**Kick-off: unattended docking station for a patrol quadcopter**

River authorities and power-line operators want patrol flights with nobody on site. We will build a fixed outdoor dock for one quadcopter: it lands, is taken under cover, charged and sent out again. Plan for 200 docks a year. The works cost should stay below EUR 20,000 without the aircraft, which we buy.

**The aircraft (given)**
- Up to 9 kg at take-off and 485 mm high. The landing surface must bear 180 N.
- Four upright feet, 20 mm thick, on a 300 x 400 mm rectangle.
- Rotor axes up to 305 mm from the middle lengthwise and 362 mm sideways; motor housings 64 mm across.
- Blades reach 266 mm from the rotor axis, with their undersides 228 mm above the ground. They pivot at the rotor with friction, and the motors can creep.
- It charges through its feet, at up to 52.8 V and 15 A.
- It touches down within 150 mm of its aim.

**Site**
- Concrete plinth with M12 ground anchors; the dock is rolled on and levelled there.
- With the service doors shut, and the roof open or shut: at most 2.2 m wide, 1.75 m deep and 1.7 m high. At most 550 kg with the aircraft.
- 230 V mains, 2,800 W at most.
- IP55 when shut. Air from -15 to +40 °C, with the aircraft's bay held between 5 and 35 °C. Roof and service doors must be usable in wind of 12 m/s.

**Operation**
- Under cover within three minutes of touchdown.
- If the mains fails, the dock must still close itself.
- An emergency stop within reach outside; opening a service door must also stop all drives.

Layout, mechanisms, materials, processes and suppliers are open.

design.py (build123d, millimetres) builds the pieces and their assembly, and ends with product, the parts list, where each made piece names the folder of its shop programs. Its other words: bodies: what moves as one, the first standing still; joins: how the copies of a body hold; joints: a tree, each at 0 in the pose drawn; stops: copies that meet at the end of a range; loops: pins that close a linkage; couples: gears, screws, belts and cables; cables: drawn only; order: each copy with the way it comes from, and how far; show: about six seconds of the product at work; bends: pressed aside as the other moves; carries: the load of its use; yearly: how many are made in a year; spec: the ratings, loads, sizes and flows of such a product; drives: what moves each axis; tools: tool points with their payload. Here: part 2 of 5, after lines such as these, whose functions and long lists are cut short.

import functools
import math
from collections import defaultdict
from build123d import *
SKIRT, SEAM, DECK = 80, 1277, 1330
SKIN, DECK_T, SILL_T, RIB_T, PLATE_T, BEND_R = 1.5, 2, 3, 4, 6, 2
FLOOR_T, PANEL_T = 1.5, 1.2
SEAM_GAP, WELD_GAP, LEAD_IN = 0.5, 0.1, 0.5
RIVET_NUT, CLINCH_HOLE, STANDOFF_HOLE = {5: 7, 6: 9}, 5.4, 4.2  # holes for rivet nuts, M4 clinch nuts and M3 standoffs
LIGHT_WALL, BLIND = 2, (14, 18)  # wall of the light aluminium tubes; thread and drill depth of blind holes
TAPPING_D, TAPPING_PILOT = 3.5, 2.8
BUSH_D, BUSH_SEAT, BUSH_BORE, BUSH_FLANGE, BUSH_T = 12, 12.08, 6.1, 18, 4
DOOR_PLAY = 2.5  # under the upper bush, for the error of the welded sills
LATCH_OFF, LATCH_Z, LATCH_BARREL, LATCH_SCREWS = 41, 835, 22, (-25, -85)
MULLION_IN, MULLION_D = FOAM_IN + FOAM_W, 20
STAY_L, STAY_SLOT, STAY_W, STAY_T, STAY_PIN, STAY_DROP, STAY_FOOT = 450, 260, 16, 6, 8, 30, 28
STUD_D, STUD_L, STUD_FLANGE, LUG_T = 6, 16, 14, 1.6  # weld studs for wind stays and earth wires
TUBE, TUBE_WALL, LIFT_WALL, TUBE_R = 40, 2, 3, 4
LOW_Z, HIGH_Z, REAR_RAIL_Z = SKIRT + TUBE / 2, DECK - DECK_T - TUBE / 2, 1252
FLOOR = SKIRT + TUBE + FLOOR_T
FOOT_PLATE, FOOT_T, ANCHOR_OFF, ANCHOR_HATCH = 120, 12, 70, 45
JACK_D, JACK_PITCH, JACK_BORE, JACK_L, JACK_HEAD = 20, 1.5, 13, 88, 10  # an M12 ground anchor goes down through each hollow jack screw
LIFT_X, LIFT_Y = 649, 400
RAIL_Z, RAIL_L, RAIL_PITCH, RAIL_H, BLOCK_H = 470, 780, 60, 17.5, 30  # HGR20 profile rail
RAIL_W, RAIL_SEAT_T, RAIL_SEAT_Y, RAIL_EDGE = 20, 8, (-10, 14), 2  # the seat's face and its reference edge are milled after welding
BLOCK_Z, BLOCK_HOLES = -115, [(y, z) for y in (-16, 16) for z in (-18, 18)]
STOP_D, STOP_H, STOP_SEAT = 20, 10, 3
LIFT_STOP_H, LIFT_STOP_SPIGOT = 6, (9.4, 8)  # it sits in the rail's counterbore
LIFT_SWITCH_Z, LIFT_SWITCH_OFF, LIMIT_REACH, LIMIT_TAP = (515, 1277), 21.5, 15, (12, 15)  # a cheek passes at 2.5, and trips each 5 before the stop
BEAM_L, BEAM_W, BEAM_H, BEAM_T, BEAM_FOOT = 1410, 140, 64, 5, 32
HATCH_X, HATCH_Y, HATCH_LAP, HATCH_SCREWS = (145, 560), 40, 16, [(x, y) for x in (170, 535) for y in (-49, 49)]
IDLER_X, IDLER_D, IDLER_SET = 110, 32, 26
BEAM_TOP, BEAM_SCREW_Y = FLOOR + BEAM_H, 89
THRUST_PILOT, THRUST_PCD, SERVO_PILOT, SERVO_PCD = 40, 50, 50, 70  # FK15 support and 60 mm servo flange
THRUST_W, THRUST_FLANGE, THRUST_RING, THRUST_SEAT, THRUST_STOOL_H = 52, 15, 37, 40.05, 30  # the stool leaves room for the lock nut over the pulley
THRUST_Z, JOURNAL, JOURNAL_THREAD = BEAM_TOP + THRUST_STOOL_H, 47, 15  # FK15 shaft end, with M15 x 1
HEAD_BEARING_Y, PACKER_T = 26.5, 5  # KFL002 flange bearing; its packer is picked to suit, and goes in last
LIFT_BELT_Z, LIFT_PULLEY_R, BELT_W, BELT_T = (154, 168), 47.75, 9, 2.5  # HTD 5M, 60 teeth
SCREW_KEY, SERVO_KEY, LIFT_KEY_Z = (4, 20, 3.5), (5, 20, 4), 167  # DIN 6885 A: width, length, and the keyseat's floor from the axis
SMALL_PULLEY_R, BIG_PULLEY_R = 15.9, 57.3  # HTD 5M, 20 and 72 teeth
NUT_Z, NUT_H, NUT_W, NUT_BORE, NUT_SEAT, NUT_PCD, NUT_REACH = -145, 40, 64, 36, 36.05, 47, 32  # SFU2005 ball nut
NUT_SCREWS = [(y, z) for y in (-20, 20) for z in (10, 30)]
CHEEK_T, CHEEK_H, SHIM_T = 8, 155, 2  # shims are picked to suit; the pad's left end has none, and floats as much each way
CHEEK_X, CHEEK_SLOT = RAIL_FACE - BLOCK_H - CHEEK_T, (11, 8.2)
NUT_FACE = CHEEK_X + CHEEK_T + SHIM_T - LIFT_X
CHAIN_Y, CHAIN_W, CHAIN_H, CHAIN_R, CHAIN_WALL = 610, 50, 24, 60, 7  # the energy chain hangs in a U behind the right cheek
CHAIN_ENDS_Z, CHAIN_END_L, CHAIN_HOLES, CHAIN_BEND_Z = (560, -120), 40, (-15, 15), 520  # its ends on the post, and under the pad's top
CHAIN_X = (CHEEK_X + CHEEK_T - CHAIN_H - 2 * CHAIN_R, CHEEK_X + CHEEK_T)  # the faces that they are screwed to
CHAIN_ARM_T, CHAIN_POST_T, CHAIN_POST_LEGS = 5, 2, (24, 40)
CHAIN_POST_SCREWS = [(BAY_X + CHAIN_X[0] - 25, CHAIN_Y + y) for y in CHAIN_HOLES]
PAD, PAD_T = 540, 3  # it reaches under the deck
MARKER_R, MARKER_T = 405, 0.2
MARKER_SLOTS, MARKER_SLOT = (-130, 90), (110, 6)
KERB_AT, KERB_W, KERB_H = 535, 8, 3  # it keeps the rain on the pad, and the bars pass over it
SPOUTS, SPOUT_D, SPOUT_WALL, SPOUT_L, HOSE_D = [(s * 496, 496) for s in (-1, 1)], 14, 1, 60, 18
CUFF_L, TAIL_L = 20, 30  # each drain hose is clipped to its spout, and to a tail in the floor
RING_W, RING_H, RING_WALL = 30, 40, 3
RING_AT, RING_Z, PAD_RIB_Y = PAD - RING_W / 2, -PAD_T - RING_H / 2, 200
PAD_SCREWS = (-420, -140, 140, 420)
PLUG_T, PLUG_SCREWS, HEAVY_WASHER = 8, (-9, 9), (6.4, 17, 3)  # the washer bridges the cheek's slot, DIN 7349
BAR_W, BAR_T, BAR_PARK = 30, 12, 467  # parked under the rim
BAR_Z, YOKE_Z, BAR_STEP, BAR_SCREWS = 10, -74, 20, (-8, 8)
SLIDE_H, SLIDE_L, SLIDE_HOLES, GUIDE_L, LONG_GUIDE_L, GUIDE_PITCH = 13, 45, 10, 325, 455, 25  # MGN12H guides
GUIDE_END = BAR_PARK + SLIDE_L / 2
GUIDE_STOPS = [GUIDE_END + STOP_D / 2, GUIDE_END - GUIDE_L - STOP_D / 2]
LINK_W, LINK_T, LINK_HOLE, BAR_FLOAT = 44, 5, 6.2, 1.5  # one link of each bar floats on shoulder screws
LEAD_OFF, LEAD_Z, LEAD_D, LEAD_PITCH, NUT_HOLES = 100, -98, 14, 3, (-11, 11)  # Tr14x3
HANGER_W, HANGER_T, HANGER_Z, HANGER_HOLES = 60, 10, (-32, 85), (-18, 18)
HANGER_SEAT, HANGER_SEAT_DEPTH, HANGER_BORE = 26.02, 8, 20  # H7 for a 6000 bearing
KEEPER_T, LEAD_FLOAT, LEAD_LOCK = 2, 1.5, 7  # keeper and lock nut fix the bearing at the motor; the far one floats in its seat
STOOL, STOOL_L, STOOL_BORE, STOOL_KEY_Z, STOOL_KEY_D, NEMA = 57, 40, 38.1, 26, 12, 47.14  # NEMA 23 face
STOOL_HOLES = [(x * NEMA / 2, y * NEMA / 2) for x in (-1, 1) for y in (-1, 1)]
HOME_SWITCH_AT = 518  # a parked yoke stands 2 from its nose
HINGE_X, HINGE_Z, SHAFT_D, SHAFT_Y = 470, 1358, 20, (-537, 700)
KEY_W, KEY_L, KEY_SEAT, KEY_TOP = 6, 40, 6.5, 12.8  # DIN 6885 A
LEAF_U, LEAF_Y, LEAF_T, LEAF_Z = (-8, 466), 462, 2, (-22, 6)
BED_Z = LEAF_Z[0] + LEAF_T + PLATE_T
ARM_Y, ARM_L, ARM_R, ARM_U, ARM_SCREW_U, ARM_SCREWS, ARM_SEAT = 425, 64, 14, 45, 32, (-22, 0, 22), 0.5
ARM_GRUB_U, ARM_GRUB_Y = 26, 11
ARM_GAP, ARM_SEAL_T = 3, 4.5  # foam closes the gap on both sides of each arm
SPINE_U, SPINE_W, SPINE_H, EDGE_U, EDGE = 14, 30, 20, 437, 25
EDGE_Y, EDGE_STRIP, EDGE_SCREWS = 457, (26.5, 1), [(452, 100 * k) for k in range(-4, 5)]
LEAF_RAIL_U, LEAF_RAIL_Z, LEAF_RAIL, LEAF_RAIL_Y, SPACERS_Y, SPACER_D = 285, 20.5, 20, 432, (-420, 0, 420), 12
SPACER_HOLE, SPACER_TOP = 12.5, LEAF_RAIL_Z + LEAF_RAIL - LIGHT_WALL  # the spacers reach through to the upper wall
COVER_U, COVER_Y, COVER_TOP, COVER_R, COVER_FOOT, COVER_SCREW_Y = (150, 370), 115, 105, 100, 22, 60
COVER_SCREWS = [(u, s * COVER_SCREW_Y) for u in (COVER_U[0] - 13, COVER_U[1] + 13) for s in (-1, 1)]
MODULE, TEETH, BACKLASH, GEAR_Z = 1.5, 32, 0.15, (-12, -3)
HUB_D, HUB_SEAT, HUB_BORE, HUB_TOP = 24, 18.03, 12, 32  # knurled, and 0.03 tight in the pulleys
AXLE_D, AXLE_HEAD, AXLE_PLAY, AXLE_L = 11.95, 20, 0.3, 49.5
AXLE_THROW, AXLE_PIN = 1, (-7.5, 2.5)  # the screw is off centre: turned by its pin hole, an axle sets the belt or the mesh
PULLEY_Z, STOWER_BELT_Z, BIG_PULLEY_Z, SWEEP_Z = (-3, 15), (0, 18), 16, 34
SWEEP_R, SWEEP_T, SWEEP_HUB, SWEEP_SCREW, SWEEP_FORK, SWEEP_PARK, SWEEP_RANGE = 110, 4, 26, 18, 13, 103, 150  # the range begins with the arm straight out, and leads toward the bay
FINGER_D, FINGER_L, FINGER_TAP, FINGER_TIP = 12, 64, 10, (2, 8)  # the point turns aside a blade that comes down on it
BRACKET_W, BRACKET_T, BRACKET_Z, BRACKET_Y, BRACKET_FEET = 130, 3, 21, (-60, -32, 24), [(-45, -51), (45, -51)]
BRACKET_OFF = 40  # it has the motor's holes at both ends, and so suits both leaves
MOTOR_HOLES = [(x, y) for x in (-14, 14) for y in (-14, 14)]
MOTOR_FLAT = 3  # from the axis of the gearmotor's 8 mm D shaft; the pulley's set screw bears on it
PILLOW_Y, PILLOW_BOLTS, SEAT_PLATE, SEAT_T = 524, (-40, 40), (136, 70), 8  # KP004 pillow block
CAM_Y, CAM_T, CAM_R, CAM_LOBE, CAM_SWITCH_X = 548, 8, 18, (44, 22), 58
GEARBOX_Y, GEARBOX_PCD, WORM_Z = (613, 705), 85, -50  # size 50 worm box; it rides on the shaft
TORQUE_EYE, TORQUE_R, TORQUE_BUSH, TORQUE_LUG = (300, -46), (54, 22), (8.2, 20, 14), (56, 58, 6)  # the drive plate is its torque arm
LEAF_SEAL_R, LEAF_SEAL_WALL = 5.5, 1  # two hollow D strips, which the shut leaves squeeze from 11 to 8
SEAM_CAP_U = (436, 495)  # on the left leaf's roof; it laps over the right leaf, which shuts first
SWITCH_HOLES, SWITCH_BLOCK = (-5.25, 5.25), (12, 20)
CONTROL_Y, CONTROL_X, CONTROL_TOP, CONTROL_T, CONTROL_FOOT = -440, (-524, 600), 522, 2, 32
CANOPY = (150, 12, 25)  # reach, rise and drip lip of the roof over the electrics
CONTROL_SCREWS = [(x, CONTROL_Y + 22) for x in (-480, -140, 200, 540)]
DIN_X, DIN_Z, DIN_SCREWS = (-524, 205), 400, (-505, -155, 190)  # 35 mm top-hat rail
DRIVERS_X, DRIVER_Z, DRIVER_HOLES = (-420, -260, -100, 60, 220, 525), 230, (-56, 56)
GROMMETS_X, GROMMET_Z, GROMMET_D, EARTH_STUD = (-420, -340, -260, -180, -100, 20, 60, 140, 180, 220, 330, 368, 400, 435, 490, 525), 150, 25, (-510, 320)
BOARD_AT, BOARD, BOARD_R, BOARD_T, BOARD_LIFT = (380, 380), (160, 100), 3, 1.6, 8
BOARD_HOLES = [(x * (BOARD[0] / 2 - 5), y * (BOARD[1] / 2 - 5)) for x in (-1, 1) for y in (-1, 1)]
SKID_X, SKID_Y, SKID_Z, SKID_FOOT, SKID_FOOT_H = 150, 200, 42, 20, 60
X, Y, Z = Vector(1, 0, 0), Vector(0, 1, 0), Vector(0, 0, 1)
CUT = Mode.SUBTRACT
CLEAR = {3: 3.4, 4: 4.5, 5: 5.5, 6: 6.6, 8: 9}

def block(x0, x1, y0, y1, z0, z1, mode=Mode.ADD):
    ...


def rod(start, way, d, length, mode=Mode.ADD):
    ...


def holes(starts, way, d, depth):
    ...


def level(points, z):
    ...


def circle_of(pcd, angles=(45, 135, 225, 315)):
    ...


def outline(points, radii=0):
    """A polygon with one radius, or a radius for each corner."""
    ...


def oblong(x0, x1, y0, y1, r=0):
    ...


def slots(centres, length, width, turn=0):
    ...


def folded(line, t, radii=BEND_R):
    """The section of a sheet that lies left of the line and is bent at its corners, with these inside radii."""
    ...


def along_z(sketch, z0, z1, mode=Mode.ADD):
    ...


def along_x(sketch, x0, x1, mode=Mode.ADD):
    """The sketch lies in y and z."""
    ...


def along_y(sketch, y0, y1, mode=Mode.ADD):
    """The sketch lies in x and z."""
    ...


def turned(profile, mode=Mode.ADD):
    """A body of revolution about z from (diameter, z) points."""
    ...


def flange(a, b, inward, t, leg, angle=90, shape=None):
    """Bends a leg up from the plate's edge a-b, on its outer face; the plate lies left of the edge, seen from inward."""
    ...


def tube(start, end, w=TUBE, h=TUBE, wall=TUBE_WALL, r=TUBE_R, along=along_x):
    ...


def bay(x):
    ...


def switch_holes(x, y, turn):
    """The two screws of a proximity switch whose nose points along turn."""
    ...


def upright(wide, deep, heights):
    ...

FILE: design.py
def make_leaf_spine():
    half = ARM_Y - ARM_L / 2 - ARM_GAP
    with BuildPart() as spine:
        tube(-half, half, SPINE_W, SPINE_H, LIGHT_WALL, 0, along_y)
    return spine.part


def make_arm_seal():
    with BuildPart() as seal:
        upright(SPINE_W, ARM_SEAL_T, (LEAF_Z[0] + LEAF_T, LEAF_Z[1]))
    return seal.part


def make_spine_seal():
    with BuildPart() as seal:
        upright(SPINE_W, ARM_SEAL_T, (BED_Z, LEAF_Z[1]))
    return seal.part


def make_leaf_edge():
    with BuildPart() as edge:
        tube(-EDGE_Y, EDGE_Y, EDGE, EDGE, LIGHT_WALL, 0, along_y)
        holes([(u - EDGE_U - EDGE / 2, y, EDGE / 2) for u, y in EDGE_SCREWS], -Z, TAPPING_PILOT, LIGHT_WALL)
    return edge.part


def make_edge_strip():
    """It covers the gap beside the edge tube, and levels it with the tray's flange."""
    wide, thick = EDGE_STRIP
    with BuildPart() as strip:
        block(EDGE_U, EDGE_U + wide, -EDGE_Y, EDGE_Y, LEAF_Z[1] - thick, LEAF_Z[1])
        holes(level(EDGE_SCREWS, LEAF_Z[1]), -Z, 4, thick)
    return strip.part


def make_seam_cap():
    with BuildPart() as cap:
        along_z(oblong(*SEAM_CAP_U, -LEAF_Y, LEAF_Y, 3), LEAF_Z[0] - LEAF_T, LEAF_Z[0])
    return cap.part


def leaf_seal_section():
    with BuildSketch() as section:
        Circle(LEAF_SEAL_R - LEAF_SEAL_WALL)
        split(bisect_by=Plane.YZ.offset(LEAF_SEAL_WALL))
        fillet(section.vertices().group_by(Axis.X)[0], LEAF_SEAL_WALL)
    hollow = section.sketch
    with BuildSketch() as section:
        Circle(LEAF_SEAL_R)
        split(bisect_by=Plane.YZ)
        add(hollow, mode=CUT)
    return section.sketch


def make_leaf_seal():
    """It is hollow, so that the left leaf's strip slides lightly down against the right one's."""
    with BuildPart() as seal:
        along_y(leaf_seal_section(), -LEAF_Y, LEAF_Y)
    return seal.part


def make_leaf_rail():
    with BuildPart() as rail:
        tube(-LEAF_RAIL_Y, LEAF_RAIL_Y, LEAF_RAIL, LEAF_RAIL, LIGHT_WALL, 0, along_y)
        holes([(0, y, LEAF_RAIL / 2) for y in SPACERS_Y], -Z, CLEAR[5], LIGHT_WALL)
        holes([(0, y, -LEAF_RAIL / 2) for y in SPACERS_Y], Z, SPACER_HOLE, LIGHT_WALL)
    return rail.part


def make_rail_spacer():
    with BuildPart() as spacer:
        rod((0, 0, BED_Z), Z, SPACER_D, SPACER_TOP - BED_Z)
        holes([(0, 0, BED_Z)], Z, CLEAR[5], SPACER_TOP - BED_Z)
    return spacer.part


KEYS_Y = (-ARM_Y, ARM_Y, sum(GEARBOX_Y) / 2)


def make_hinge_shaft():
    with BuildPart() as shaft:
        rod((0, SHAFT_Y[0], 0), Y, SHAFT_D, SHAFT_Y[1] - SHAFT_Y[0])
        chamfer(shaft.edges().filter_by(GeomType.CIRCLE), 2 * LEAD_IN)
        along_x(slots([(y, 0) for y in KEYS_Y], KEY_L, KEY_W), KEY_SEAT, SHAFT_D, CUT)
    return shaft.part


def make_hinge_arm():
    half, top = ARM_L / 2, LEAF_Z[1]
    with BuildPart() as arm:
        block(0, ARM_U, -half, half, BED_Z, top)
        rod((0, -half, 0), Y, 2 * ARM_R, ARM_L)
        fillet(arm.edges().filter_by(Axis.Y).sort_by_distance((ARM_R, 0, top))[0], 9)
        holes([(0, -half, 0)], Y, SHAFT_D, ARM_L)
        chamfer([e for e in arm.edges().filter_by(GeomType.CIRCLE) if abs(e.radius - SHAFT_D / 2) < 0.01], LEAD_IN)
        block(0, KEY_TOP, -half, half, -KEY_W / 2, KEY_W / 2, CUT)
        holes([(ARM_SCREW_U, y, BED_Z) for y in ARM_SCREWS], Z, CLEAR[5], top - BED_Z)
        holes([(ARM_SCREW_U, y, ARM_SEAT) for y in ARM_SCREWS], Z, 10, top)
        holes([(0, ARM_GRUB_Y, 0)], X, 5, ARM_U)
        holes([(ARM_GRUB_U, ARM_GRUB_Y, 0)], X, CLEAR[5], ARM_U)
    return arm.part


def make_switch_cam():
    """It passes over one switch when the leaf is open and over the other when it is shut"""
    reach, wide = CAM_LOBE
    with BuildPart() as cam:
        rod((0, 0, 0), Y, 2 * CAM_R, CAM_T)
        along_y(oblong(0, reach, -wide / 2, wide / 2, 4), 0, CAM_T)
        holes([(0, 0, 0)], Y, SHAFT_D, CAM_T)
        chamfer([e for e in cam.edges().filter_by(GeomType.CIRCLE) if abs(e.radius - SHAFT_D / 2) < 0.01], LEAD_IN)
        holes([(0, CAM_T / 2, 0)], Z, 4, CAM_R)
    return cam.part


def make_stower_cover():
    near, far = COVER_U
    line = [(far + COVER_FOOT, BED_Z), (far - SKIN, BED_Z), (far - SKIN, COVER_TOP - SKIN), (near + SKIN, COVER_TOP - SKIN), (near + SKIN, BED_Z), (near - COVER_FOOT, BED_Z)]
    with BuildPart() as cover:
        along_y(folded(line[::-1], SKIN, [BEND_R, COVER_R, COVER_R, BEND_R]), -COVER_Y, COVER_Y)
        holes(level(COVER_SCREWS, BED_Z), Z, CLEAR[4], SKIN)
    return cover.part


def make_motor_bracket():
    toe, web, tip = BRACKET_Y
    under = BRACKET_Z - BRACKET_T
    with BuildPart() as bracket:
        along_x(folded([(toe, BED_Z), (web, BED_Z), (web, under), (tip, under)], BRACKET_T, BRACKET_T), -BRACKET_W / 2, BRACKET_W / 2)
        along_z(slots(BRACKET_FEET, CLEAR[4] + 4, CLEAR[4], 90), BED_Z, BED_Z + BRACKET_T, CUT)  # they set the motor's belt
        holes([(s * BRACKET_OFF + x, y, under) for s in (-1, 1) for x, y in MOTOR_HOLES], Z, CLEAR[3], BRACKET_T)
        holes([(s * BRACKET_OFF, 0, under) for s in (-1, 1)], Z, 12.5, BRACKET_T)  # one for the shaft, one for the lead
    return bracket.part


def involute_teeth():
    """A spur gear of 20 degrees pressure angle, with a tooth on +x."""
    pitch = MODULE * TEETH / 2
    base, tip, root = pitch * math.cos(math.radians(20)), pitch + MODULE, pitch - 1.25 * MODULE

    def involute(r):
        return math.sqrt((r / base) ** 2 - 1) - math.acos(base / r)

    def at(r, k, s):
        half = (math.pi * MODULE / 2 - BACKLASH) / (2 * pitch) + involute(pitch) - involute(max(r, base))
        return Vector(r, 0).rotate(Axis.Z, math.degrees(s * half) + 360 * k / TEETH)

    with BuildSketch() as gear:
        with BuildLine():
            for k in range(TEETH):
                for s in (-1, 1):
                    Line(at(root, k, s), at(base, k, s))
                    ThreePointArc(at(base, k, s), at(pitch, k, s), at(tip, k, s))
                RadiusArc(at(tip, k, -1), at(tip, k, 1), -tip)
                RadiusArc(at(root, k, 1), at(root, k + 1, -1), -root)
        make_face()
    return gear.sketch


HUB_SLEEVE = [(HUB_SEAT - 2 * LEAD_IN, HUB_TOP), (HUB_SEAT, HUB_TOP - LEAD_IN)]
AXLE_PROFILE = [(AXLE_D - 2 * LEAD_IN, BED_Z), (AXLE_D, BED_Z + LEAD_IN), (AXLE_D, HUB_TOP + AXLE_PLAY), (AXLE_HEAD, HUB_TOP + AXLE_PLAY), (AXLE_HEAD, BED_Z + AXLE_L)]


def hub_profile(shoulder):
    return [(HUB_BORE, HUB_TOP), *HUB_SLEEVE, (HUB_SEAT, shoulder), (HUB_D, shoulder), (HUB_D, BED_Z), (HUB_BORE, BED_Z)]


def make_stower_gear():
    with BuildPart() as gear:
        along_z(involute_teeth(), *GEAR_Z)
        turned(hub_profile(GEAR_Z[1]))
        holes([(0, 0, BED_Z)], Z, HUB_BORE, HUB_TOP - BED_Z)
    return gear.part


def make_stower_hub():
    with BuildPart() as hub:
        turned(hub_profile(BIG_PULLEY_Z))
    return hub.part


def make_axle():
    with BuildPart() as axle:
        turned([(0, BED_Z), *AXLE_PROFILE, (0, BED_Z + AXLE_L)])
        holes([(AXLE_THROW, 0, BED_Z)], Z, CLEAR[5], AXLE_L)
        holes([(AXLE_PIN[0], 0, HUB_TOP)], Z, AXLE_PIN[1], AXLE_L)
    return axle.part


def make_stower_arm():
    neck, fork = 9, SWEEP_FORK + 9
    half = [(-SWEEP_HUB, SWEEP_HUB - 6), (SWEEP_HUB, SWEEP_HUB - 6), (SWEEP_HUB + 20, neck), (SWEEP_R - 22, neck), (SWEEP_R - 9, fork), (SWEEP_R + 9, fork)]
    with BuildPart() as arm:
        along_z(outline([(x, -y) for x, y in half] + half[::-1], 6), 0, SWEEP_T)
        holes([(0, 0, 0)], Z, AXLE_HEAD + 2, SWEEP_T)
        holes([(s * SWEEP_SCREW, 0, 0) for s in (-1, 1)] + [(SWEEP_R, s * SWEEP_FORK, 0) for s in (-1, 1)], Z, CLEAR[4], SWEEP_T)
    return arm.part


def make_finger():
    with BuildPart() as finger:
        turned([(4, 0), (FINGER_D, 0), (FINGER_D, FINGER_L - FINGER_TIP[1]), (FINGER_TIP[0], FINGER_L), (0, FINGER_L), (0, FINGER_TAP + 4), (3.3, FINGER_TAP + 3), (3.3, FINGER_TAP), (4, FINGER_TAP)])
    return finger.part


# ---------------------------------------------------------------- lift


BELT_SLANT = math.asin((LIFT_PULLEY_R - SMALL_PULLEY_R) / LIFT_X)
IDLER_Y = (SMALL_PULLEY_R + BELT_T + IDLER_D / 2 + IDLER_X * math.sin(BELT_SLANT)) / math.cos(BELT_SLANT)


def make_lift_beam():
    """A top hat that carries the servo and both ball screws and guards their belts."""
    right = [(BEAM_W / 2 - BEAM_T, BEAM_H - BEAM_T), (BEAM_W / 2 - BEAM_T, 0), (BEAM_W / 2 + BEAM_FOOT, 0)]
    ends = (-LIFT_X, LIFT_X)
    with BuildPart() as beam:
        along_x(folded([(-y, z) for y, z in right[::-1]] + right, BEAM_T, BEAM_T), -BEAM_L / 2, BEAM_L / 2)
        holes([(x, 0, BEAM_H) for x in ends], -Z, THRUST_PILOT + 0.3, BEAM_T)
        holes([(0, 0, BEAM_H)], -Z, SERVO_PILOT + 0.3, BEAM_T)
        holes(level([(x + u, y) for x in ends for u, y in circle_of(THRUST_PCD)] + circle_of(SERVO_PCD), BEAM_H), -Z, 5, BEAM_T)
        holes([(x, s * BEAM_SCREW_Y, 0) for x in ends for s in (-1, 1)], Z, CLEAR[6], BEAM_T)
        for s in (-1, 1):
            along_z(oblong(*sorted(s * x for x in HATCH_X), -HATCH_Y, HATCH_Y, 10), BEAM_H - BEAM_T, BEAM_H, CUT)
            along_z(slots([(s * IDLER_X, s * (IDLER_Y + 2 - IDLER_SET / 2))], IDLER_SET + CLEAR[6], CLEAR[6], 90), BEAM_H - BEAM_T, BEAM_H, CUT)
            holes([(s * x, y, BEAM_H) for x, y in HATCH_SCREWS], -Z, 5, BEAM_T)
    return beam.part


def make_belt_hatch():
    with BuildPart() as hatch:
        along_z(oblong(HATCH_X[0] - HATCH_LAP, HATCH_X[1] + HATCH_LAP, -HATCH_Y - HATCH_LAP, HATCH_Y + HATCH_LAP, 5), 0, SKIN)
        holes(level(HATCH_SCREWS, 0), Z, CLEAR[5], SKIN)
    return hatch.part


def make_beam_cap():
    """It keeps fingers from the pulley."""
    with BuildPart() as cap:
        along_x(outline([(-BEAM_W / 2, 1), (BEAM_W / 2, 1), (BEAM_W / 2, BEAM_H), (-BEAM_W / 2, BEAM_H)], [0, 0, 2 * BEAM_T, 2 * BEAM_T]), BEAM_L / 2, BEAM_L / 2 + BEAM_T)
    return cap.part


def make_thrust_stool():
    with BuildPart() as stool:
        along_z(oblong(-THRUST_W / 2, THRUST_W / 2, -THRUST_W / 2, THRUST_W / 2, 5), 0, THRUST_STOOL_H)
        turned([(0, 0), (THRUST_SEAT, 0), (THRUST_SEAT, THRUST_STOOL_H - LEAD_IN), (THRUST_SEAT + 2 * LEAD_IN, THRUST_STOOL_H), (0, THRUST_STOOL_H)], CUT)
        holes(level(circle_of(THRUST_PCD), 0), Z, CLEAR[5], THRUST_STOOL_H)
    return stool.part


def make_head_packer():
    with BuildPart() as packer:
        along_z(oblong(-15, 15, -HEAD_BEARING_Y - 10, HEAD_BEARING_Y + 10, 5), -PACKER_T, 0)
        holes([(0, s * HEAD_BEARING_Y, 0) for s in (-1, 1)], -Z, 7, PACKER_T)
    return packer.part


def make_rail_stop():
    with BuildPart() as stop:
        turned([(CLEAR[5], 0), (STOP_D, 0), (STOP_D, STOP_H), (10, STOP_H), (10, STOP_SEAT), (CLEAR[5], STOP_SEAT)])
    return stop.part


LIFT_STOP_PROFILE = [(LIFT_STOP_SPIGOT[0], -LIFT_STOP_SPIGOT[1]), (LIFT_STOP_SPIGOT[0], 0), (STOP_D, 0), (STOP_D, LIFT_STOP_H)]


def make_lift_stop():
    with BuildPart() as stop:
        turned([(CLEAR[5], -LIFT_STOP_SPIGOT[1]), *LIFT_STOP_PROFILE, (CLEAR[5], LIFT_STOP_H)])
    return stop.part


def make_switch_block():
    thick, side = SWITCH_BLOCK
    with BuildPart() as riser:
        upright(thick, side, (0, side))
        holes(level(switch_holes(0, 0, 0), 0), Z, CLEAR[3], side)
    return riser.part


def make_limit_block():
    """It holds a lift switch out from the post, over the rail's seat."""
    side = SWITCH_BLOCK[1]
    with BuildPart() as riser:
        block(-LIMIT_REACH - 6, 6, -side / 2, side / 2, 0, side)
        holes(level(switch_holes(-LIMIT_REACH, 0, 0), 0), Z, CLEAR[3], side)
        for d, depth in zip((3, 2.5), LIMIT_TAP):
            holes(level(switch_holes(0, 0, 0), side), -Z, d, depth)
    return riser.part


def make_nut_shim():
    with BuildPart() as shim:
        along_x(oblong(-NUT_W / 2, NUT_W / 2, 0, NUT_H, 1), 0, SHIM_T)
        holes([(0, y, z) for y, z in NUT_SCREWS], X, CLEAR[6], SHIM_T)
    return shim.part


def make_nut_bracket():
    face = NUT_FACE
    with BuildPart() as bracket:
        along_z(outline([(face, -NUT_W / 2), (NUT_REACH, -NUT_W / 2), (NUT_REACH, NUT_W / 2), (face, NUT_W / 2)], [0, 12, 12, 0]), 0, NUT_H)
        turned([(0, 0), (NUT_SEAT + 2 * LEAD_IN, 0), (NUT_SEAT, LEAD_IN), (NUT_SEAT, NUT_H), (0, NUT_H)], CUT)
        holes(level(circle_of(NUT_PCD), 0), Z, 6, BLIND[0])
        holes(level(circle_of(NUT_PCD), 0), Z, 5, BLIND[1])
        holes([(face, y, z) for y, z in NUT_SCREWS], X, 6, BLIND[0])
        holes([(face, y, z) for y, z in NUT_SCREWS], X, 5, BLIND[1])
    return bracket.part


CHEEK_BLOCK_BOLTS = [(s * LIFT_Y + y, BLOCK_Z + z) for s in (-1, 1) for y, z in BLOCK_HOLES]
CHEEK_NUT_BOLTS = [(y, NUT_Z + z) for y, z in NUT_SCREWS]
CHEEK_PLUG_BOLTS = [(s * RING_AT, RING_Z + z) for s in (-1, 1) for z in PLUG_SCREWS]


def make_cheek():
    right = [(LIFT_Y + 40, -CHEEK_H), (PAD, -PAD_T - RING_H - 10), (PAD, -PAD_T)]
    window = STOOL / 2 + 4
    with BuildPart() as cheek:
        along_x(outline(right + [(-y, z) for y, z in right[::-1]], 4), 0, CHEEK_T)
        for s in (-1, 1):
            along_x(oblong(s * LEAD_OFF - window, s * LEAD_OFF + window, LEAD_Z - window, LEAD_Z + window, 5), 0, CHEEK_T, CUT)
            along_x(oblong(s * 255 - 85, s * 255 + 85, 30 - CHEEK_H, -35, 20), 0, CHEEK_T, CUT)
        holes([(0, y, z) for y, z in CHEEK_BLOCK_BOLTS], X, CLEAR[5], CHEEK_T)
        holes([(0, y, z) for y, z in CHEEK_NUT_BOLTS], X, CLEAR[6], CHEEK_T)
        along_x(slots(CHEEK_PLUG_BOLTS, *CHEEK_SLOT), 0, CHEEK_T, CUT)
    return cheek.part


def make_chain_arm():
    """It shares the right cheek's rear screws, and carries the energy chain's moving end."""
    half, top, end = CHAIN_W / 2 + CHAIN_WALL, RING_Z + 17, CHAIN_ENDS_Z[1]
    near, far, foot = RING_AT - 12, CHAIN_Y + half, end - CHAIN_END_L / 2
    with BuildPart() as arm:
        along_x(outline([(near, top), (near, RING_Z - 20), (CHAIN_Y - half, end), (CHAIN_Y - half, foot), (far, foot), (far, RING_Z - 60), (RING_AT + 25, top)], 4), 0, CHAIN_ARM_T)
        holes([(0, RING_AT, RING_Z + z) for z in PLUG_SCREWS], X, CLEAR[6], CHAIN_ARM_T)
        holes([(0, CHAIN_Y + y, end) for y in CHAIN_HOLES], X, 4, CHAIN_ARM_T)
    return arm.part


def make_chain_post():
    """A channel with a foot, which carries the chain's fixed end."""
    (side, foot), t, back = CHAIN_POST_LEGS, CHAIN_POST_T, BEND_R + CHAIN_POST_T
    half, high = CHAIN_W / 2 + CHAIN_WALL, CHAIN_ENDS_Z[0] - FLOOR
    top = high + CHAIN_END_L / 2
    with BuildPart() as post:
        along_x(oblong(-half, half, back, top), -t, 0)
        flange((0, -half, back + 1), (0, -half, top), -X, t, side)
        flange((0, half, top), (0, half, back + 1), -X, t, side)
        flange((0, half - 1, back), (0, 1 - half, back), -X, t, foot)
        holes([(x - bay(CHAIN_X[0]), y - CHAIN_Y, 0) for x, y in CHAIN_POST_SCREWS], Z, CLEAR[5], t)
        holes([(0, y, high) for y in CHAIN_HOLES], -X, CLINCH_HOLE, t)
    return post.part


# ---------------------------------------------------------------- pad and centring gear


def make_pad():
    with BuildPart() as pad:
        along_z(oblong(-PAD, PAD, -PAD, PAD, 5), -PAD_T, 0)
        holes(level(SPOUTS, 0), -Z, SPOUT_D - 2 * SPOUT_WALL, PAD_T)
        holes([p for a in PAD_SCREWS for s in (-1, 1) for p in ((a, s * RING_AT, 0), (s * RING_AT, a, 0))], -Z, CLEAR[5], PAD_T)
    return pad.part


def make_pad_kerb():
    with BuildPart() as kerb:
        block(KERB_W / 2 - KERB_AT, KERB_AT + KERB_W / 2, KERB_AT - KERB_W / 2, KERB_AT + KERB_W / 2, 0, KERB_H)
    return kerb.part


def make_pad_spout():
    with BuildPart() as spout:
        ring(SPOUT_D - 2 * SPOUT_WALL, SPOUT_D, -SPOUT_L, 0)
    return spout.part


def make_marker_sheet():
    """The pentagon of film that the aircraft's camera lands on."""
    with BuildPart() as marker:
        with BuildSketch():
            RegularPolygon(MARKER_R, 5)
            with Locations(*[(x, 0) for x in MARKER_SLOTS]):
                SlotOverall(*MARKER_SLOT, rotation=90, mode=CUT)
        extrude(amount=MARKER_T)
    return marker.part


def guide_holes(length):
    count = length // GUIDE_PITCH
    return [GUIDE_PITCH * (k - (count - 1) / 2) for k in range(count)]


def guide_screws(length):
    return [GUIDE_END - length / 2 + x for x in guide_holes(length)[::4]]

BEAM_NUTS = [(s * x, RING_W / 2, 0) for x in (GUIDE_STOPS[0], HANGER_HOLES[1]) for s in (-1, 1)]
TIE_NUTS = [(s * x, RING_W / 2, 0) for x in GUIDE_STOPS + [LEAD_OFF + u for u in HANGER_HOLES] for s in (-1, 1)]
RING_TOP_NUTS = [(x, 0, RING_H / 2) for x in PAD_SCREWS]


def ring_tube(half, guide, nuts, switch):
    """One side of the pad's frame, its outer face toward +y, with the holes for guides, stops, hangers, pad and switch."""
    tube(-half, half, RING_W, RING_H, RING_WALL, 0)
    holes([(s * x, RING_W / 2, 0) for x in guide_screws(guide) for s in (-1, 1)], -Y, 3, RING_WALL)
    holes(nuts, -Y, RIVET_NUT[5], RING_WALL)
    holes(RING_TOP_NUTS, -Z, RIVET_NUT[5], RING_WALL)
    holes([(switch + x, HOME_SWITCH_AT - RING_AT, -RING_H / 2) for x in SWITCH_HOLES], Z, 3, RING_WALL)


def make_pad_beam():
    with BuildPart() as beam:
        ring_tube(CHEEK_X - SHIM_T - PLUG_T, LONG_GUIDE_L, BEAM_NUTS, -RING_AT)
    return beam.part


def make_pad_tie():
    with BuildPart() as tie:
        ring_tube(PAD - RING_W, GUIDE_L, TIE_NUTS, 0)
    return tie.part


def make_pad_rib():
    with BuildPart() as rib:
        tube(RING_W - PAD, PAD - RING_W, 20, RING_H, LIGHT_WALL, 0)
    return rib.part


def make_beam_plug():
    with BuildPart() as plug:
        along_x(oblong(-RING_W / 2, RING_W / 2, -RING_H / 2, RING_H / 2, 1), -PLUG_T, 0)
        holes([(0, 0, z) for z in PLUG_SCREWS], -X, 6, PLUG_T)
    return plug.part


def make_pad_shim():
    with BuildPart() as shim:
        along_x(oblong(-RING_W / 2, RING_W / 2, -RING_H / 2, RING_H / 2, 1), 0, SHIM_T)
        holes([(0, 0, z) for z in PLUG_SCREWS], X, CLEAR[6], SHIM_T)
    return shim.part


BAR_ENDS = (-PAD - SLIDE_H, PAD + SLIDE_H - BAR_FLOAT)


def make_centring_bar():
    """Above the pad it pushes the skids; below it, the same piece is the yoke that carries the nut."""
    with BuildPart() as bar:
        block(*BAR_ENDS, -BAR_W / 2, BAR_W / 2, -BAR_T / 2, BAR_T / 2)
        holes([(off + x, 0, -BAR_T / 2) for off in (-SKID_X, 0, LEAD_OFF, SKID_X) for x in NUT_HOLES], Z, CLEAR[4], BAR_T)
        for end, way in zip(BAR_ENDS, (X, -X)):
            holes([(end, y, 0) for y in BAR_SCREWS], way, 5, BLIND[0])
            holes([(end, y, 0) for y in BAR_SCREWS], way, 4.2, BLIND[1])
    return bar.part


def make_bar_link():
    """Two of its three rows of small holes take the guide's block: the upper for the X pair, the lower for the Y pair."""
    rows = [RING_Z + SLIDE_HOLES - BAR_STEP * k for k in range(3)]
    with BuildPart() as link:
        along_x(oblong(-LINK_W / 2, LINK_W / 2, YOKE_Z - BAR_T / 2 - 1, BAR_Z + BAR_T / 2 + 1, 3), 0, LINK_T)
        holes([(0, s * SLIDE_HOLES, z) for s in (-1, 1) for z in rows], X, CLEAR[3], LINK_T)
        holes([(0, y, z) for y in BAR_SCREWS for z in (BAR_Z, YOKE_Z)], X, LINK_HOLE, LINK_T)
    return link.part


HANGER_BOLTS = [(x, RING_Z - LEAD_Z - BAR_STEP * k) for x in HANGER_HOLES for k in range(2)]


def make_hanger():
    with BuildPart() as hanger:
        along_z(oblong(-HANGER_W / 2, HANGER_W / 2, *HANGER_Z, 5), 0, HANGER_T)
        turned([(0, 0), (HANGER_SEAT + 2 * LEAD_IN, 0), (HANGER_SEAT, LEAD_IN), (HANGER_SEAT, HANGER_SEAT_DEPTH), (HANGER_BORE, HANGER_SEAT_DEPTH), (HANGER_BORE, HANGER_T), (0, HANGER_T)], CUT)
        holes(level(HANGER_BOLTS, 0), Z, CLEAR[5], HANGER_T)
        holes(level(STOOL_HOLES, 0), Z, 4, HANGER_T)
    return hanger.part


def make_bearing_keeper():
    with BuildPart() as keeper:
        along_z(oblong(-STOOL / 2, STOOL / 2, -STOOL / 2, STOOL / 2, 3), 0, KEEPER_T)
        holes([(0, 0, 0)], Z, HANGER_BORE + 2, KEEPER_T)
        holes(level(STOOL_HOLES, 0), Z, CLEAR[4], KEEPER_T)
    return keeper.part


def make_motor_stool():
    with BuildPart() as stool:
        along_z(oblong(-STOOL / 2, STOOL / 2, -STOOL / 2, STOOL / 2, 3), 0, STOOL_L)
        turned([(0, 0), (STOOL_BORE, 0), (STOOL_BORE, STOOL_L - LEAD_IN), (STOOL_BORE + 2 * LEAD_IN, STOOL_L), (0, STOOL_L)], CUT)
        holes(level(STOOL_HOLES, 0), Z, CLEAR[4], STOOL_L)
        holes([(0, 0, STOOL_KEY_Z)], -Y, STOOL_KEY_D, STOOL / 2)  # for the coupling's key
    return stool.part


# ---------------------------------------------------------------- electrics

DRIVER_BOLTS = [(x + u, CONTROL_Y, DRIVER_Z) for x in DRIVERS_X for u in DRIVER_HOLES]
BOARD_POSTS = [(BOARD_AT[0] + x, CONTROL_Y, BOARD_AT[1] + z) for x, z in BOARD_HOLES]


def make_control_plate():
    (left, right), y, (reach, rise, lip) = CONTROL_X, CONTROL_Y, CANOPY
    with BuildPart() as plate:
        along_x(folded([(y - reach, CONTROL_TOP + rise - lip), (y - reach, CONTROL_TOP + rise), (y, CONTROL_TOP), (y, FLOOR), (y + CONTROL_FOOT, FLOOR)], CONTROL_T), left, right)
        holes(level(CONTROL_SCREWS, FLOOR), Z, CLEAR[5], CONTROL_T)
        holes(DRIVER_BOLTS + [(x, y, DIN_Z) for x in DIN_SCREWS], Y, CLINCH_HOLE, CONTROL_T)
        holes(BOARD_POSTS, Y, STANDOFF_HOLE, CONTROL_T)
        holes([(x, y, GROMMET_Z) for x in GROMMETS_X], Y, GROMMET_D, CONTROL_T)
        holes([(EARTH_STUD[0], y, EARTH_STUD[1])], Y, 5, CONTROL_T)
    return plate.part


def make_controller_board():
    with BuildPart() as board:
        along_z(oblong(-BOARD[0] / 2, BOARD[0] / 2, -BOARD[1] / 2, BOARD[1] / 2, BOARD_R), 0, BOARD_T)
        holes(level(BOARD_HOLES, 0), Z, 3.2, BOARD_T)
    return board.part


# ---------------------------------------------------------------- standard parts


def socket(key, top, depth):
    with BuildSketch() as hexagon:
        RegularPolygon(key / 2, 6, major_radius=False)
    along_z(hexagon.sketch, top - depth, top, CUT)


def hexagon(across, z0, z1):
    with BuildSketch() as section:
        RegularPolygon(across / 2, 6, major_radius=False)
    along_z(section.sketch, z0, z1)


@functools.cache
def make_cap_screw(d, length):
    head, key = {3: (5.5, 2.5), 4: (7, 3), 5: (8.5, 4), 6: (10, 5), 8: (13, 6)}[d]
    with BuildPart() as screw:
        turned([(0, -length), (d, -length), (d, 0), (head, 0), (head, 0.9 * d), (0.9 * head, d), (0, d)])
        socket(key, d, 0.55 * d)
    return screw.part


@functools.cache
def make_button_screw(d, length):
    head, high, key = {3: (5.7, 1.65, 2), 4: (7.6, 2.2, 2.5), 5: (9.5, 2.75, 3)}[d]
    with BuildPart() as screw:
        turned([(0, -length), (d, -length), (d, 0), (head, 0), (head, 0.15 * high), (0.9 * head, 0.4 * high), (1.25 * key, high), (0, high)])
        socket(key, high, 0.6 * high)
    return screw.part


@functools.cache
def make_set_screw(d, length):
    with BuildPart() as screw:
        rod((0, 0, 0), -Z, d, length)
        socket(d / 2, 0, 2)
    return screw.part


def make_tapping_screw():
    with BuildPart() as screw:
        turned([(0, -9.5), (0.7, -9.5), (TAPPING_D, -6.7), (TAPPING_D, 0), (6.6, 0), (6.6, 1.7), (4.5, 2.9), (0, 2.9)])
        block(-1.8, 1.8, -0.4, 0.4, 1.2, 2.9, CUT)
        block(-0.4, 0.4, -1.8, 1.8, 1.2, 2.9, CUT)
    return screw.part


SHOULDER_SCREWS = {6: (LINK_T + 2 * BAR_FLOAT, 5, 9.5, 10, 4.5), 8: (CHEEK_T + 2 * SHIM_T, 6, 11, 13, 5.5)}  # ISO 7379: shoulder's length, thread and its length, head


def make_shoulder_screw(d):
    shoulder, thread, length, head, high = SHOULDER_SCREWS[d]
    with BuildPart() as screw:
        turned([(0, -shoulder - length), (thread, -shoulder - length), (thread, -shoulder), (d, -shoulder), (d, 0), (head, 0), (head, high), (0, high)])
        socket(d / 2, high, 0.55 * high)
    return screw.part


LOCK_NUTS = {10: (14.5, 16, LEAD_LOCK), 15: (21, 22, 8)}  # collar, flats and height


def make_lock_nut(d):
    collar, flats, high = LOCK_NUTS[d]
    with BuildPart() as nut:
        rod((0, 0, 0), Z, collar, high)
        hexagon(flats, 1, high)
        holes([(0, 0, 0)], Z, d, high)
    return nut.part


def make_jack_screw():
    with BuildPart() as jack:
        rod((0, 0, 0), Z, JACK_D, JACK_L)
        hexagon(27, JACK_L, JACK_L + JACK_HEAD)
        holes([(0, 0, 0)], Z, JACK_BORE, JACK_L + JACK_HEAD)
    return jack.part


def make_anchor_plug():
    with BuildPart() as plug:
        turned([(0, 2), (ANCHOR_HATCH + 6, 2), (ANCHOR_HATCH + 6, 0), (ANCHOR_HATCH, 0), (ANCHOR_HATCH, -FLOOR_T), (ANCHOR_HATCH + 3, -FLOOR_T), (ANCHOR_HATCH - 2, -FLOOR_T - 3), (0, -FLOOR_T - 3)])
    return plug.part


def make_torque_bush():
    bore, outside, long = TORQUE_BUSH
    with BuildPart() as bush:
        ring(bore, 13, -long / 2, long / 2)
        ring(bore, outside, 1 - long / 2, long / 2 - 1)
    return bush.part


def make_door_pin():
    shoulder = -RIB_T - NUT_HEIGHT[8]
    with BuildPart() as pin:
        hexagon(10, 0, 6)
        turned([(0, 0), (8, 0), (8, shoulder), (6, shoulder), (6, shoulder - 8.5), (5, shoulder - 9), (0, shoulder - 9)])
    return pin.part


NUT_HEIGHT, EYELET_L = {5: 4.7, 6: 5.2, 8: 6.8}, 22


def make_nut(d):
    with BuildPart() as nut:
        hexagon({5: 8, 6: 10, 8: 13}[d], 0, NUT_HEIGHT[d])
        holes([(0, 0, 0)], Z, d, NUT_HEIGHT[d])
    return nut.part


def make_washer(d):
    with BuildPart() as washer:
        ring(*{5: (5.3, 10, 0, 1), 6: (6.4, 12, 0, 1.6), 8: (8.4, 16, 0, 1.6)}[d])
    return washer.part


def make_heavy_washer():
    bore, outside, thick = HEAVY_WASHER
    with BuildPart() as washer:
        ring(bore, outside, 0, thick)
    return washer.part


def make_weld_stud():
    with BuildPart() as stud:
        turned([(0, 0), (STUD_FLANGE, 0), (STUD_FLANGE, 1), (STUD_D, 1), (STUD_D, STUD_L), (0, STUD_L)])
    return stud.part


def make_eyelet():
    with BuildPart() as eyelet:
        along_z(oblong(-7, EYELET_L, -7, 7, 6), 0, LUG_T)
        holes([(0, 0, 0)], Z, 6.4, LUG_T)
    return eyelet.part


def make_key(wide, long, seat):
    with BuildPart() as key:
        along_x(slots([(0, 0)], long, wide), seat, seat + wide)
    return key.part


def keyseat(key):
    """In an upright shaft of the lift drive, toward +x."""
    wide, long, seat = key
    along_x(slots([(0, LIFT_KEY_Z)], long, wide, 90), seat, seat + wide, CUT)


def keyway(key, z0, z1):
    wide, _, seat = key
    block(0, seat + wide + 0.3, -wide / 2, wide / 2, z0, z1, CUT)


def make_standoff():
    with BuildPart() as standoff:
        ring(3, STANDOFF_HOLE, 0, CONTROL_T + BOARD_LIFT)
    return standoff.part


def make_clinch_nut():
    with BuildPart() as nut:
        turned([(4, -0.9), (CLINCH_HOLE, -0.9), (CLINCH_HOLE, 0), (7.9, 0), (7.9, 2), (4, 2)])
    return nut.part


def make_rivet_nut(d):
    with BuildPart() as nut:
        ring(d, RIVET_NUT[d], -2 * d, 0)
    return nut.part


def make_drain_plug():
    with BuildPart() as plug:
        turned([(0, 1), (14, 1), (14, 0), (10, 0), (10, -FLOOR_T), (11.5, -FLOOR_T), (8, -8), (0, -8)])
        block(-7, 7, -2, 2, 0, 1, CUT)
        holes([(0, 0, 0)], -Z, 5, 8)
    return plug.part


def make_cable_holder():
    with BuildPart() as holder:
        along_y(oblong(-20, 20, 0, 14, 2), -3, 3)
        along_y(oblong(-18, 18, 2, 12, 1), -3, 3, CUT)
    return holder.part


def make_cable_clip():
    with BuildPart() as clip:
        along_y(outline([(-6, 0), (6, 0), (6, 9), (-6, 9)], [0, 0, 4, 4]), -6, 6)
        holes([(0, -6, 4.5)], Y, 5.5, 12)
    return clip.part


def make_earth_stud():
    with BuildPart() as stud:
        turned([(0, 0), (5, 0), (5, 15.4), (3.8, 16), (0, 16)])
    return stud.part


def make_grommet():
    lip, bore = GROMMET_D + 4, GROMMET_D - 7
    with BuildPart() as grommet:
        turned([(bore, 2), (lip, 2), (lip, 0), (GROMMET_D, 0), (GROMMET_D, -CONTROL_T), (lip, -CONTROL_T), (GROMMET_D - 1, -CONTROL_T - 3), (bore, -CONTROL_T - 3)])
    return grommet.part


def make_buffer():
    with BuildPart() as buffer:
        turned([(0, 0), (20, 0), (16.8, -6), (0, -6)])
    return buffer.part


def make_gland():
    with BuildPart() as gland:
        hexagon(24, 0, 6)
        turned([(0, -13), (20, -13), (20, 6), (23, 6), (23, 22), (16, 28), (0, 28)])
        holes([(0, 0, -13)], Z, 12, 41)
    return gland.part


def make_hose_tail():
    with BuildPart() as tail:
        hexagon(24, 0, 6)
        turned([(0, -13), (20, -13), (20, 6), (SPOUT_D, 6), (SPOUT_D, TAIL_L - 1), (SPOUT_D - 1, TAIL_L), (0, TAIL_L)])
        holes([(0, 0, -13)], Z, SPOUT_D - 2 * SPOUT_WALL, TAIL_L + 13)
    return tail.part


def make_hose_clip():
    """Band and screw housing, with the hose's cuff that they squeeze."""
    with BuildPart() as clip:
        ring(SPOUT_D, HOSE_D, 0, CUFF_L)
        ring(HOSE_D, HOSE_D + 1.5, CUFF_L / 2 - 4.5, CUFF_L / 2 + 4.5)
        rod((-9, HOSE_D / 2 + 4, CUFF_L / 2), X, 8, 18)
    return clip.part


def make_gland_nut():
    with BuildPart() as nut:
        hexagon(30, 0, 10)
        holes([(0, 0, 0)], Z, 20, 10)
    return nut.part


def ring(bore, outside, z0, z1):
    turned([(bore, z0), (outside, z0), (outside, z1), (bore, z1)])


def make_bearing_inner():
    with BuildPart() as inner:
        ring(10, 15.1, 0, HANGER_SEAT_DEPTH)
    return inner.part


def make_bearing_outer():
    with BuildPart() as outer:
        ring(15.3, 26, 0, HANGER_SEAT_DEPTH)
    return outer.part


def make_shaft_seal():
    with BuildPart() as seal:
        turned([(SHAFT_D - 0.6, 0), (28, 0), (30, 3), (38, 5), (38, 6), (26, 6), (26, 4), (SHAFT_D - 0.6, 4)])
    return seal.part


# ---------------------------------------------------------------- bought units


def make_castor():
    high = SKIRT - FOOT_T
    with BuildPart() as castor:
        turned([(0, 0), (46, 0), (46, 10), (20, 14), (20, 26), (54, 26), (54, 38), (72, 42), (72, high - 8), (64, high), (12, high), (12, high + 12), (0, high + 12)])
        block(10, 56, -18, 18, 22, high - 12)
        rod((46, -12, 25), Y, 44, 24)
    return castor.part


def make_latch():
    with BuildPart() as latch:
        along_z(oblong(-14, 14, -115, 18, 5), 0, 8)
        along_z(oblong(-9, 9, -78, 10, 3), 7, 8, CUT)
        rod((0, -100, 8), Z, 16, 1)
        rod((0, 0, 0), -Z, LATCH_BARREL, 46)
        holes([(0, 0, 0)], -Z, 10.1, 46)
        holes([(0, y, 0) for y in LATCH_SCREWS], Z, 4, 6)
    return latch.part


def make_latch_cam():
    reach = MULLION_IN + MULLION_D
    with BuildPart() as cam:
        rod((0, 0, -2), -Z, 10, reach - 2)
        along_x(outline([(-12, -reach - 4), (12, -reach - 4), (12, -reach - 3), (4, -reach), (-4, -reach), (-12, -reach - 3)]), -10, 36)  # ramps draw the door in
    return cam.part


def make_wind_stay():
    """At the far end of its slot a sprung catch drops behind the slider; it is lifted by hand to shut the door."""
    with BuildPart() as stay:
        along_z(oblong(-STAY_W / 2, STAY_L + 12, -STAY_W / 2, STAY_W / 2, 5), -STAY_T, 0)
        block(STAY_L - 45, STAY_L + 7, STAY_W / 2 - 1, STAY_W / 2 + 5, -STAY_T - 8, 0)
        along_z(slots([(STAY_L - STAY_SLOT / 2, 0)], STAY_SLOT + STAY_PIN, STAY_PIN + 0.1), -STAY_T, 0, CUT)
        holes([(0, 0, 0)], -Z, STAY_PIN + 0.1, STAY_T)
    return stay.part


STAY_POSTS = {"Stay pivot": STAY_DROP - BUSH_T - DOOR_PLAY - RIB_T - 1, "Stay slider": STAY_DROP - 1}


def make_stay_post(high):
    with BuildPart() as post:
        hexagon(12, 0.1, high)
        turned([(0, 0.1), (STAY_PIN, 0.1), (STAY_PIN, -STAY_T - 0.1), (13, -STAY_T - 0.1), (13, -STAY_T - 3), (0, -STAY_T - 3)])
        holes([(0, 0, high)], -Z, STUD_D, STUD_L + 1)
    return post.part


def make_stay_slider():
    """Its wide foot bears on the sill, round the stud's flange."""
    high, recess = STAY_POSTS["Stay slider"], STUD_FLANGE + 0.5
    with BuildPart() as slider:
        add(make_stay_post(high))
        turned([(STAY_PIN, high - 10), (STAY_FOOT, high - 2), (STAY_FOOT, STAY_DROP), (recess, STAY_DROP), (recess, high), (STAY_PIN, high)])
    return slider.part


def make_chain_end():
    half = CHAIN_W / 2 + CHAIN_WALL
    with BuildPart() as end:
        block(-half, half, -CHAIN_END_L / 2, CHAIN_END_L / 2, 0, CHAIN_H)
        block(-CHAIN_W / 2, CHAIN_W / 2, -CHAIN_END_L / 2, CHAIN_END_L / 2, 3, CHAIN_H, CUT)
        holes([(x, 0, 0) for x in CHAIN_HOLES], Z, CLEAR[4], 3)
    return end.part


def make_pillow_block():
    drop = HINGE_Z - DECK
    with BuildPart() as housing:
        along_z(oblong(-50, 50, -8, 8, 4), -drop, 10 - drop)
        block(-22, 22, -8, 8, -drop, 0)
        rod((0, -8, 0), Y, 52, 16)
        holes([(0, -8, 0)], Y, 34.1, 16)
        holes([(x, 0, -drop) for x in PILLOW_BOLTS], Z, CLEAR[8], 10)
    return housing.part


def make_pillow_ring():
    with BuildPart() as inner:
        rod((0, -7, 0), Y, 34, 14)
        rod((0, 7, 0), Y, 28, 10)
        holes([(0, -7, 0)], Y, SHAFT_D, 24)
        holes([(0, 13, 0)], Z, 4, 14)
    return inner.part


GEARBOX_HALF, GEARBOX_FACE, WORM_GRUB, WHEEL_COLLAR = (GEARBOX_Y[1] - GEARBOX_Y[0]) / 2, 130, 114, 12
SMALL_SERVO_HOLES = circle_of(46, (45, 225))  # 40 mm servo flange


def make_gearbox():
    half = GEARBOX_HALF
    with BuildPart() as case:
        along_y(oblong(-60, 60, -84, 60, 10), 6 - half, half - 6)
        rod((0, -half, 0), Y, 104, 2 * half)
        rod((60, 0, WORM_Z), X, 56, GEARBOX_FACE - 60)
        holes([(0, -14, 0)], Y, 82, 28)
        holes([(0, -half, 0)], Y, 35.1, 2 * half)
        holes([(-50, 0, WORM_Z)], X, 19.9, GEARBOX_FACE + 50)
        holes([(GEARBOX_FACE, 0, WORM_Z)], -X, 30, 3)
        holes([(WORM_GRUB, 0, WORM_Z)], Z, 8, 28)
        holes([(GEARBOX_FACE, y, WORM_Z + z) for y, z in SMALL_SERVO_HOLES], -X, 4, 10)
        for s in (-1, 1):
            holes([(x, s * half, z) for x, z in circle_of(GEARBOX_PCD)], Y * -s, 8, 14)
    return case.part


def make_worm():
    with BuildPart() as worm:
        rod((-49, 0, WORM_Z), X, 19.8, GEARBOX_FACE + 45)
        holes([(GEARBOX_FACE, 0, WORM_Z)], -X, 8, 27)
        holes([(WORM_GRUB, 0, WORM_Z)], Z, 4, 10)
    return worm.part


def make_worm_wheel():
    front, back = -GEARBOX_HALF - WHEEL_COLLAR, GEARBOX_HALF
    with BuildPart() as wheel:
        rod((0, front, 0), Y, 35, back - front)
        rod((0, -13, 0), Y, 80, 26)
        holes([(0, front, 0)], Y, SHAFT_D, back - front)
        block(0, KEY_TOP, front, back, -KEY_W / 2, KEY_W / 2, CUT)
        holes([(0, front + WHEEL_COLLAR / 2, 0)], -X, 5, 18)
    return wheel.part


def motor_case(side, length, plate, pilot, shaft, bolts, bolt):
    """A square motor behind its flange at z = 0, with the corners cleared for the screws."""
    half, notch = side / 2, abs(bolts[0][0]) - bolt - 0.5
    along_z(oblong(-half, half, -half, half, 3), 0, plate)
    block(-half, half, -notch, notch, plate, length)
    block(-notch, notch, -half, half, plate, length)
    rod((0, 0, 0), -Z, pilot - 0.05, 2)
    holes(level(bolts, 0), Z, CLEAR[bolt], plate)
    holes([(0, 0, -2)], Z, shaft + 0.1, 42)


def make_leaf_servo():
    with BuildPart() as servo:
        motor_case(40, 125, 5, 30, 8, SMALL_SERVO_HOLES, 4)
    return servo.part


def make_leaf_servo_shaft():
    with BuildPart() as shaft:
        rod((0, 0, -25), Z, 8, 64)
    return shaft.part


def make_lift_servo():
    with BuildPart() as servo:
        motor_case(60, 150, 7, SERVO_PILOT, 14, circle_of(SERVO_PCD), 5)
    return servo.part


def make_lift_servo_shaft():
    with BuildPart() as shaft:
        rod((0, 0, BEAM_TOP - 30), Z, 14, 69)
        keyseat(SERVO_KEY)
    return shaft.part


def make_stepper():
    with BuildPart() as stepper:
        motor_case(STOOL, 76, 5, STOOL_BORE, 8, STOOL_HOLES, 4)
    return stepper.part


def make_stepper_shaft():
    with BuildPart() as shaft:
        rod((0, 0, -21), Z, 8, 60)
    return shaft.part


def make_gearmotor():
    with BuildPart() as motor:
        along_z(oblong(-22, 30, -20, 20, 5), 0, 36)
        rod((30, 0, 22), X, 40, 76)
        holes([(0, 0, 0)], Z, 8.1, 26)
        holes(level(MOTOR_HOLES, 0), Z, 3, 7)
    return motor.part


def make_gearmotor_shaft():
    with BuildPart() as shaft:
        rod((0, 0, PULLEY_Z[0] - BRACKET_Z), Z, 8, 49)
        block(-4, 4, MOTOR_FLAT, 4, PULLEY_Z[0] - BRACKET_Z, -BRACKET_T, CUT)
    return shaft.part


COUPLING_GRUBS = (5, 20)


def make_coupling():
    with BuildPart() as coupling:
        ring(8, 25, 0, sum(COUPLING_GRUBS))
        holes([(0, 0, z) for z in COUPLING_GRUBS], -Y, 4, 13)
    return coupling.part


LEAD_SHOULDERS, LEAD_THREAD_END = (LEAD_FLOAT - PAD, PAD + HANGER_T - HANGER_SEAT_DEPTH), PAD + HANGER_T + LEAD_LOCK + 0.5


def make_lead_screw():
    (far, near), tip = LEAD_SHOULDERS, PAD + HANGER_T + KEEPER_T + STOOL_L - 22.5
    end = far - HANGER_SEAT_DEPTH
    with BuildPart() as screw:
        turned([(0, end), (10, end), (10, far), (LEAD_D, far), (LEAD_D, near), (10, near), (10, LEAD_THREAD_END), (8, LEAD_THREAD_END), (8, tip), (0, tip)])
    return screw.part


NUT_TOP = YOKE_Z - BAR_T / 2 - LEAD_Z


def make_lead_nut():
    with BuildPart() as nut:
        along_x(oblong(-18, 18, -14, NUT_TOP, 2), -BAR_W / 2, BAR_W / 2)
        holes([(-BAR_W / 2, 0, 0)], X, LEAD_D + 0.1, BAR_W)
        holes([(0, y, NUT_TOP) for y in NUT_HOLES], -Z, 4, 11)
    return nut.part


def rail_section(width, high, play=0):
    """A profile rail with its two ball tracks."""
    half, waist = width / 2 + play, 0.42 * width + play
    right = [(half, 0), (half, 0.45 * high), (waist, 0.6 * high), (half, 0.75 * high), (half, high + play)]
    return outline(right + [(-y, z) for y, z in right[::-1]])


def make_lift_rail():
    spots = [(30 + RAIL_PITCH * k, 0) for k in range(RAIL_L // RAIL_PITCH)]
    with BuildPart() as rail:
        along_x(rail_section(RAIL_W, RAIL_H), 0, RAIL_L)
        holes(level(spots, 0), Z, 6, RAIL_H)
        holes(level(spots, 9), Z, 9.5, RAIL_H)
    return rail.part


def make_lift_block():
    with BuildPart() as carriage:
        block(-26, 26, -22, 22, 4.6, BLOCK_H)
        block(-40, 40, -21, 21, 5, BLOCK_H - 1)
        along_x(rail_section(RAIL_W, RAIL_H, 0.04), -40, 40, CUT)
        holes([(z, y, BLOCK_H) for y, z in BLOCK_HOLES], -Z, 5, 6)
    return carriage.part


def make_guide_rail(length):
    spots = [(x, 0) for x in guide_holes(length)]
    with BuildPart() as rail:
        along_x(rail_section(12, 8), -length / 2, length / 2)
        holes(level(spots, 0), Z, 3.5, 8)
        holes(level(spots, 3.5), Z, 6, 8)
    return rail.part


SLIDE_BOLTS = [(x * SLIDE_HOLES, y * SLIDE_HOLES) for x in (-1, 1) for y in (-1, 1)]


def make_guide_block():
    with BuildPart() as carriage:
        block(-SLIDE_L / 2, SLIDE_L / 2, -13.5, 13.5, 3, SLIDE_H)
        along_x(rail_section(12, 8, 0.04), -SLIDE_L / 2, SLIDE_L / 2, CUT)
        holes(level(SLIDE_BOLTS, SLIDE_H), -Z, 3, 4)
    return carriage.part


HEAD_Z, HEAD_FLANGE, HEAD_GRUB_Z = HIGH_Z - TUBE / 2 - PACKER_T, 6.5, -16.5
SCREW_SHOULDER = THRUST_Z + THRUST_FLANGE


def make_ball_screw():
    """Its upper shoulder stays 3 short of the head bearing."""
    foot, low, high = LIFT_BELT_Z[0] - 2, SCREW_SHOULDER, HEAD_Z - 23
    with BuildPart() as screw:
        turned([(0, foot), (12, foot), (12, low - JOURNAL), (15, low - JOURNAL), (15, low), (20, low), (20, high), (15, high), (15, high + 19), (0, high + 19)])
        keyseat(SCREW_KEY)
    return screw.part


def make_ball_nut():
    with BuildPart() as nut:
        turned([(20.1, -10), (58, -10), (58, 0), (NUT_BORE, 0), (NUT_BORE, 41), (20.1, 41)])
        holes(level(circle_of(NUT_PCD), -10), Z, CLEAR[6], 10)
    return nut.part


def make_thrust_support():
    with BuildPart() as support:
        along_z(oblong(-THRUST_W / 2, THRUST_W / 2, -THRUST_W / 2, THRUST_W / 2, 5), 0, THRUST_FLANGE)
        rod((0, 0, 0), -Z, THRUST_PILOT, 17)
        holes([(0, 0, THRUST_FLANGE)], -Z, 24.1, THRUST_RING)
        holes(level(circle_of(THRUST_PCD), 0), Z, CLEAR[5], THRUST_FLANGE)
    return support.part


def make_thrust_ring():
    with BuildPart() as inner:
        ring(15, 24, THRUST_FLANGE - THRUST_RING, THRUST_FLANGE)
    return inner.part


def make_head_bearing():
    with BuildPart() as housing:
        along_z(outline([(0, -40), (24, 0), (0, 40), (-24, 0)], [7, 18, 7, 18]), -HEAD_FLANGE, 0)
        rod((0, 0, 0), -Z, 38, 13)
        holes([(0, 0, 0)], -Z, 24.1, 13)
        holes([(0, s * HEAD_BEARING_Y, 0) for s in (-1, 1)], -Z, 7, HEAD_FLANGE)
    return housing.part


def make_head_ring():
    with BuildPart() as inner:
        ring(15, 24, -20, -2)
        holes([(0, 0, HEAD_GRUB_Z)], X, 4, 12)
    return inner.part
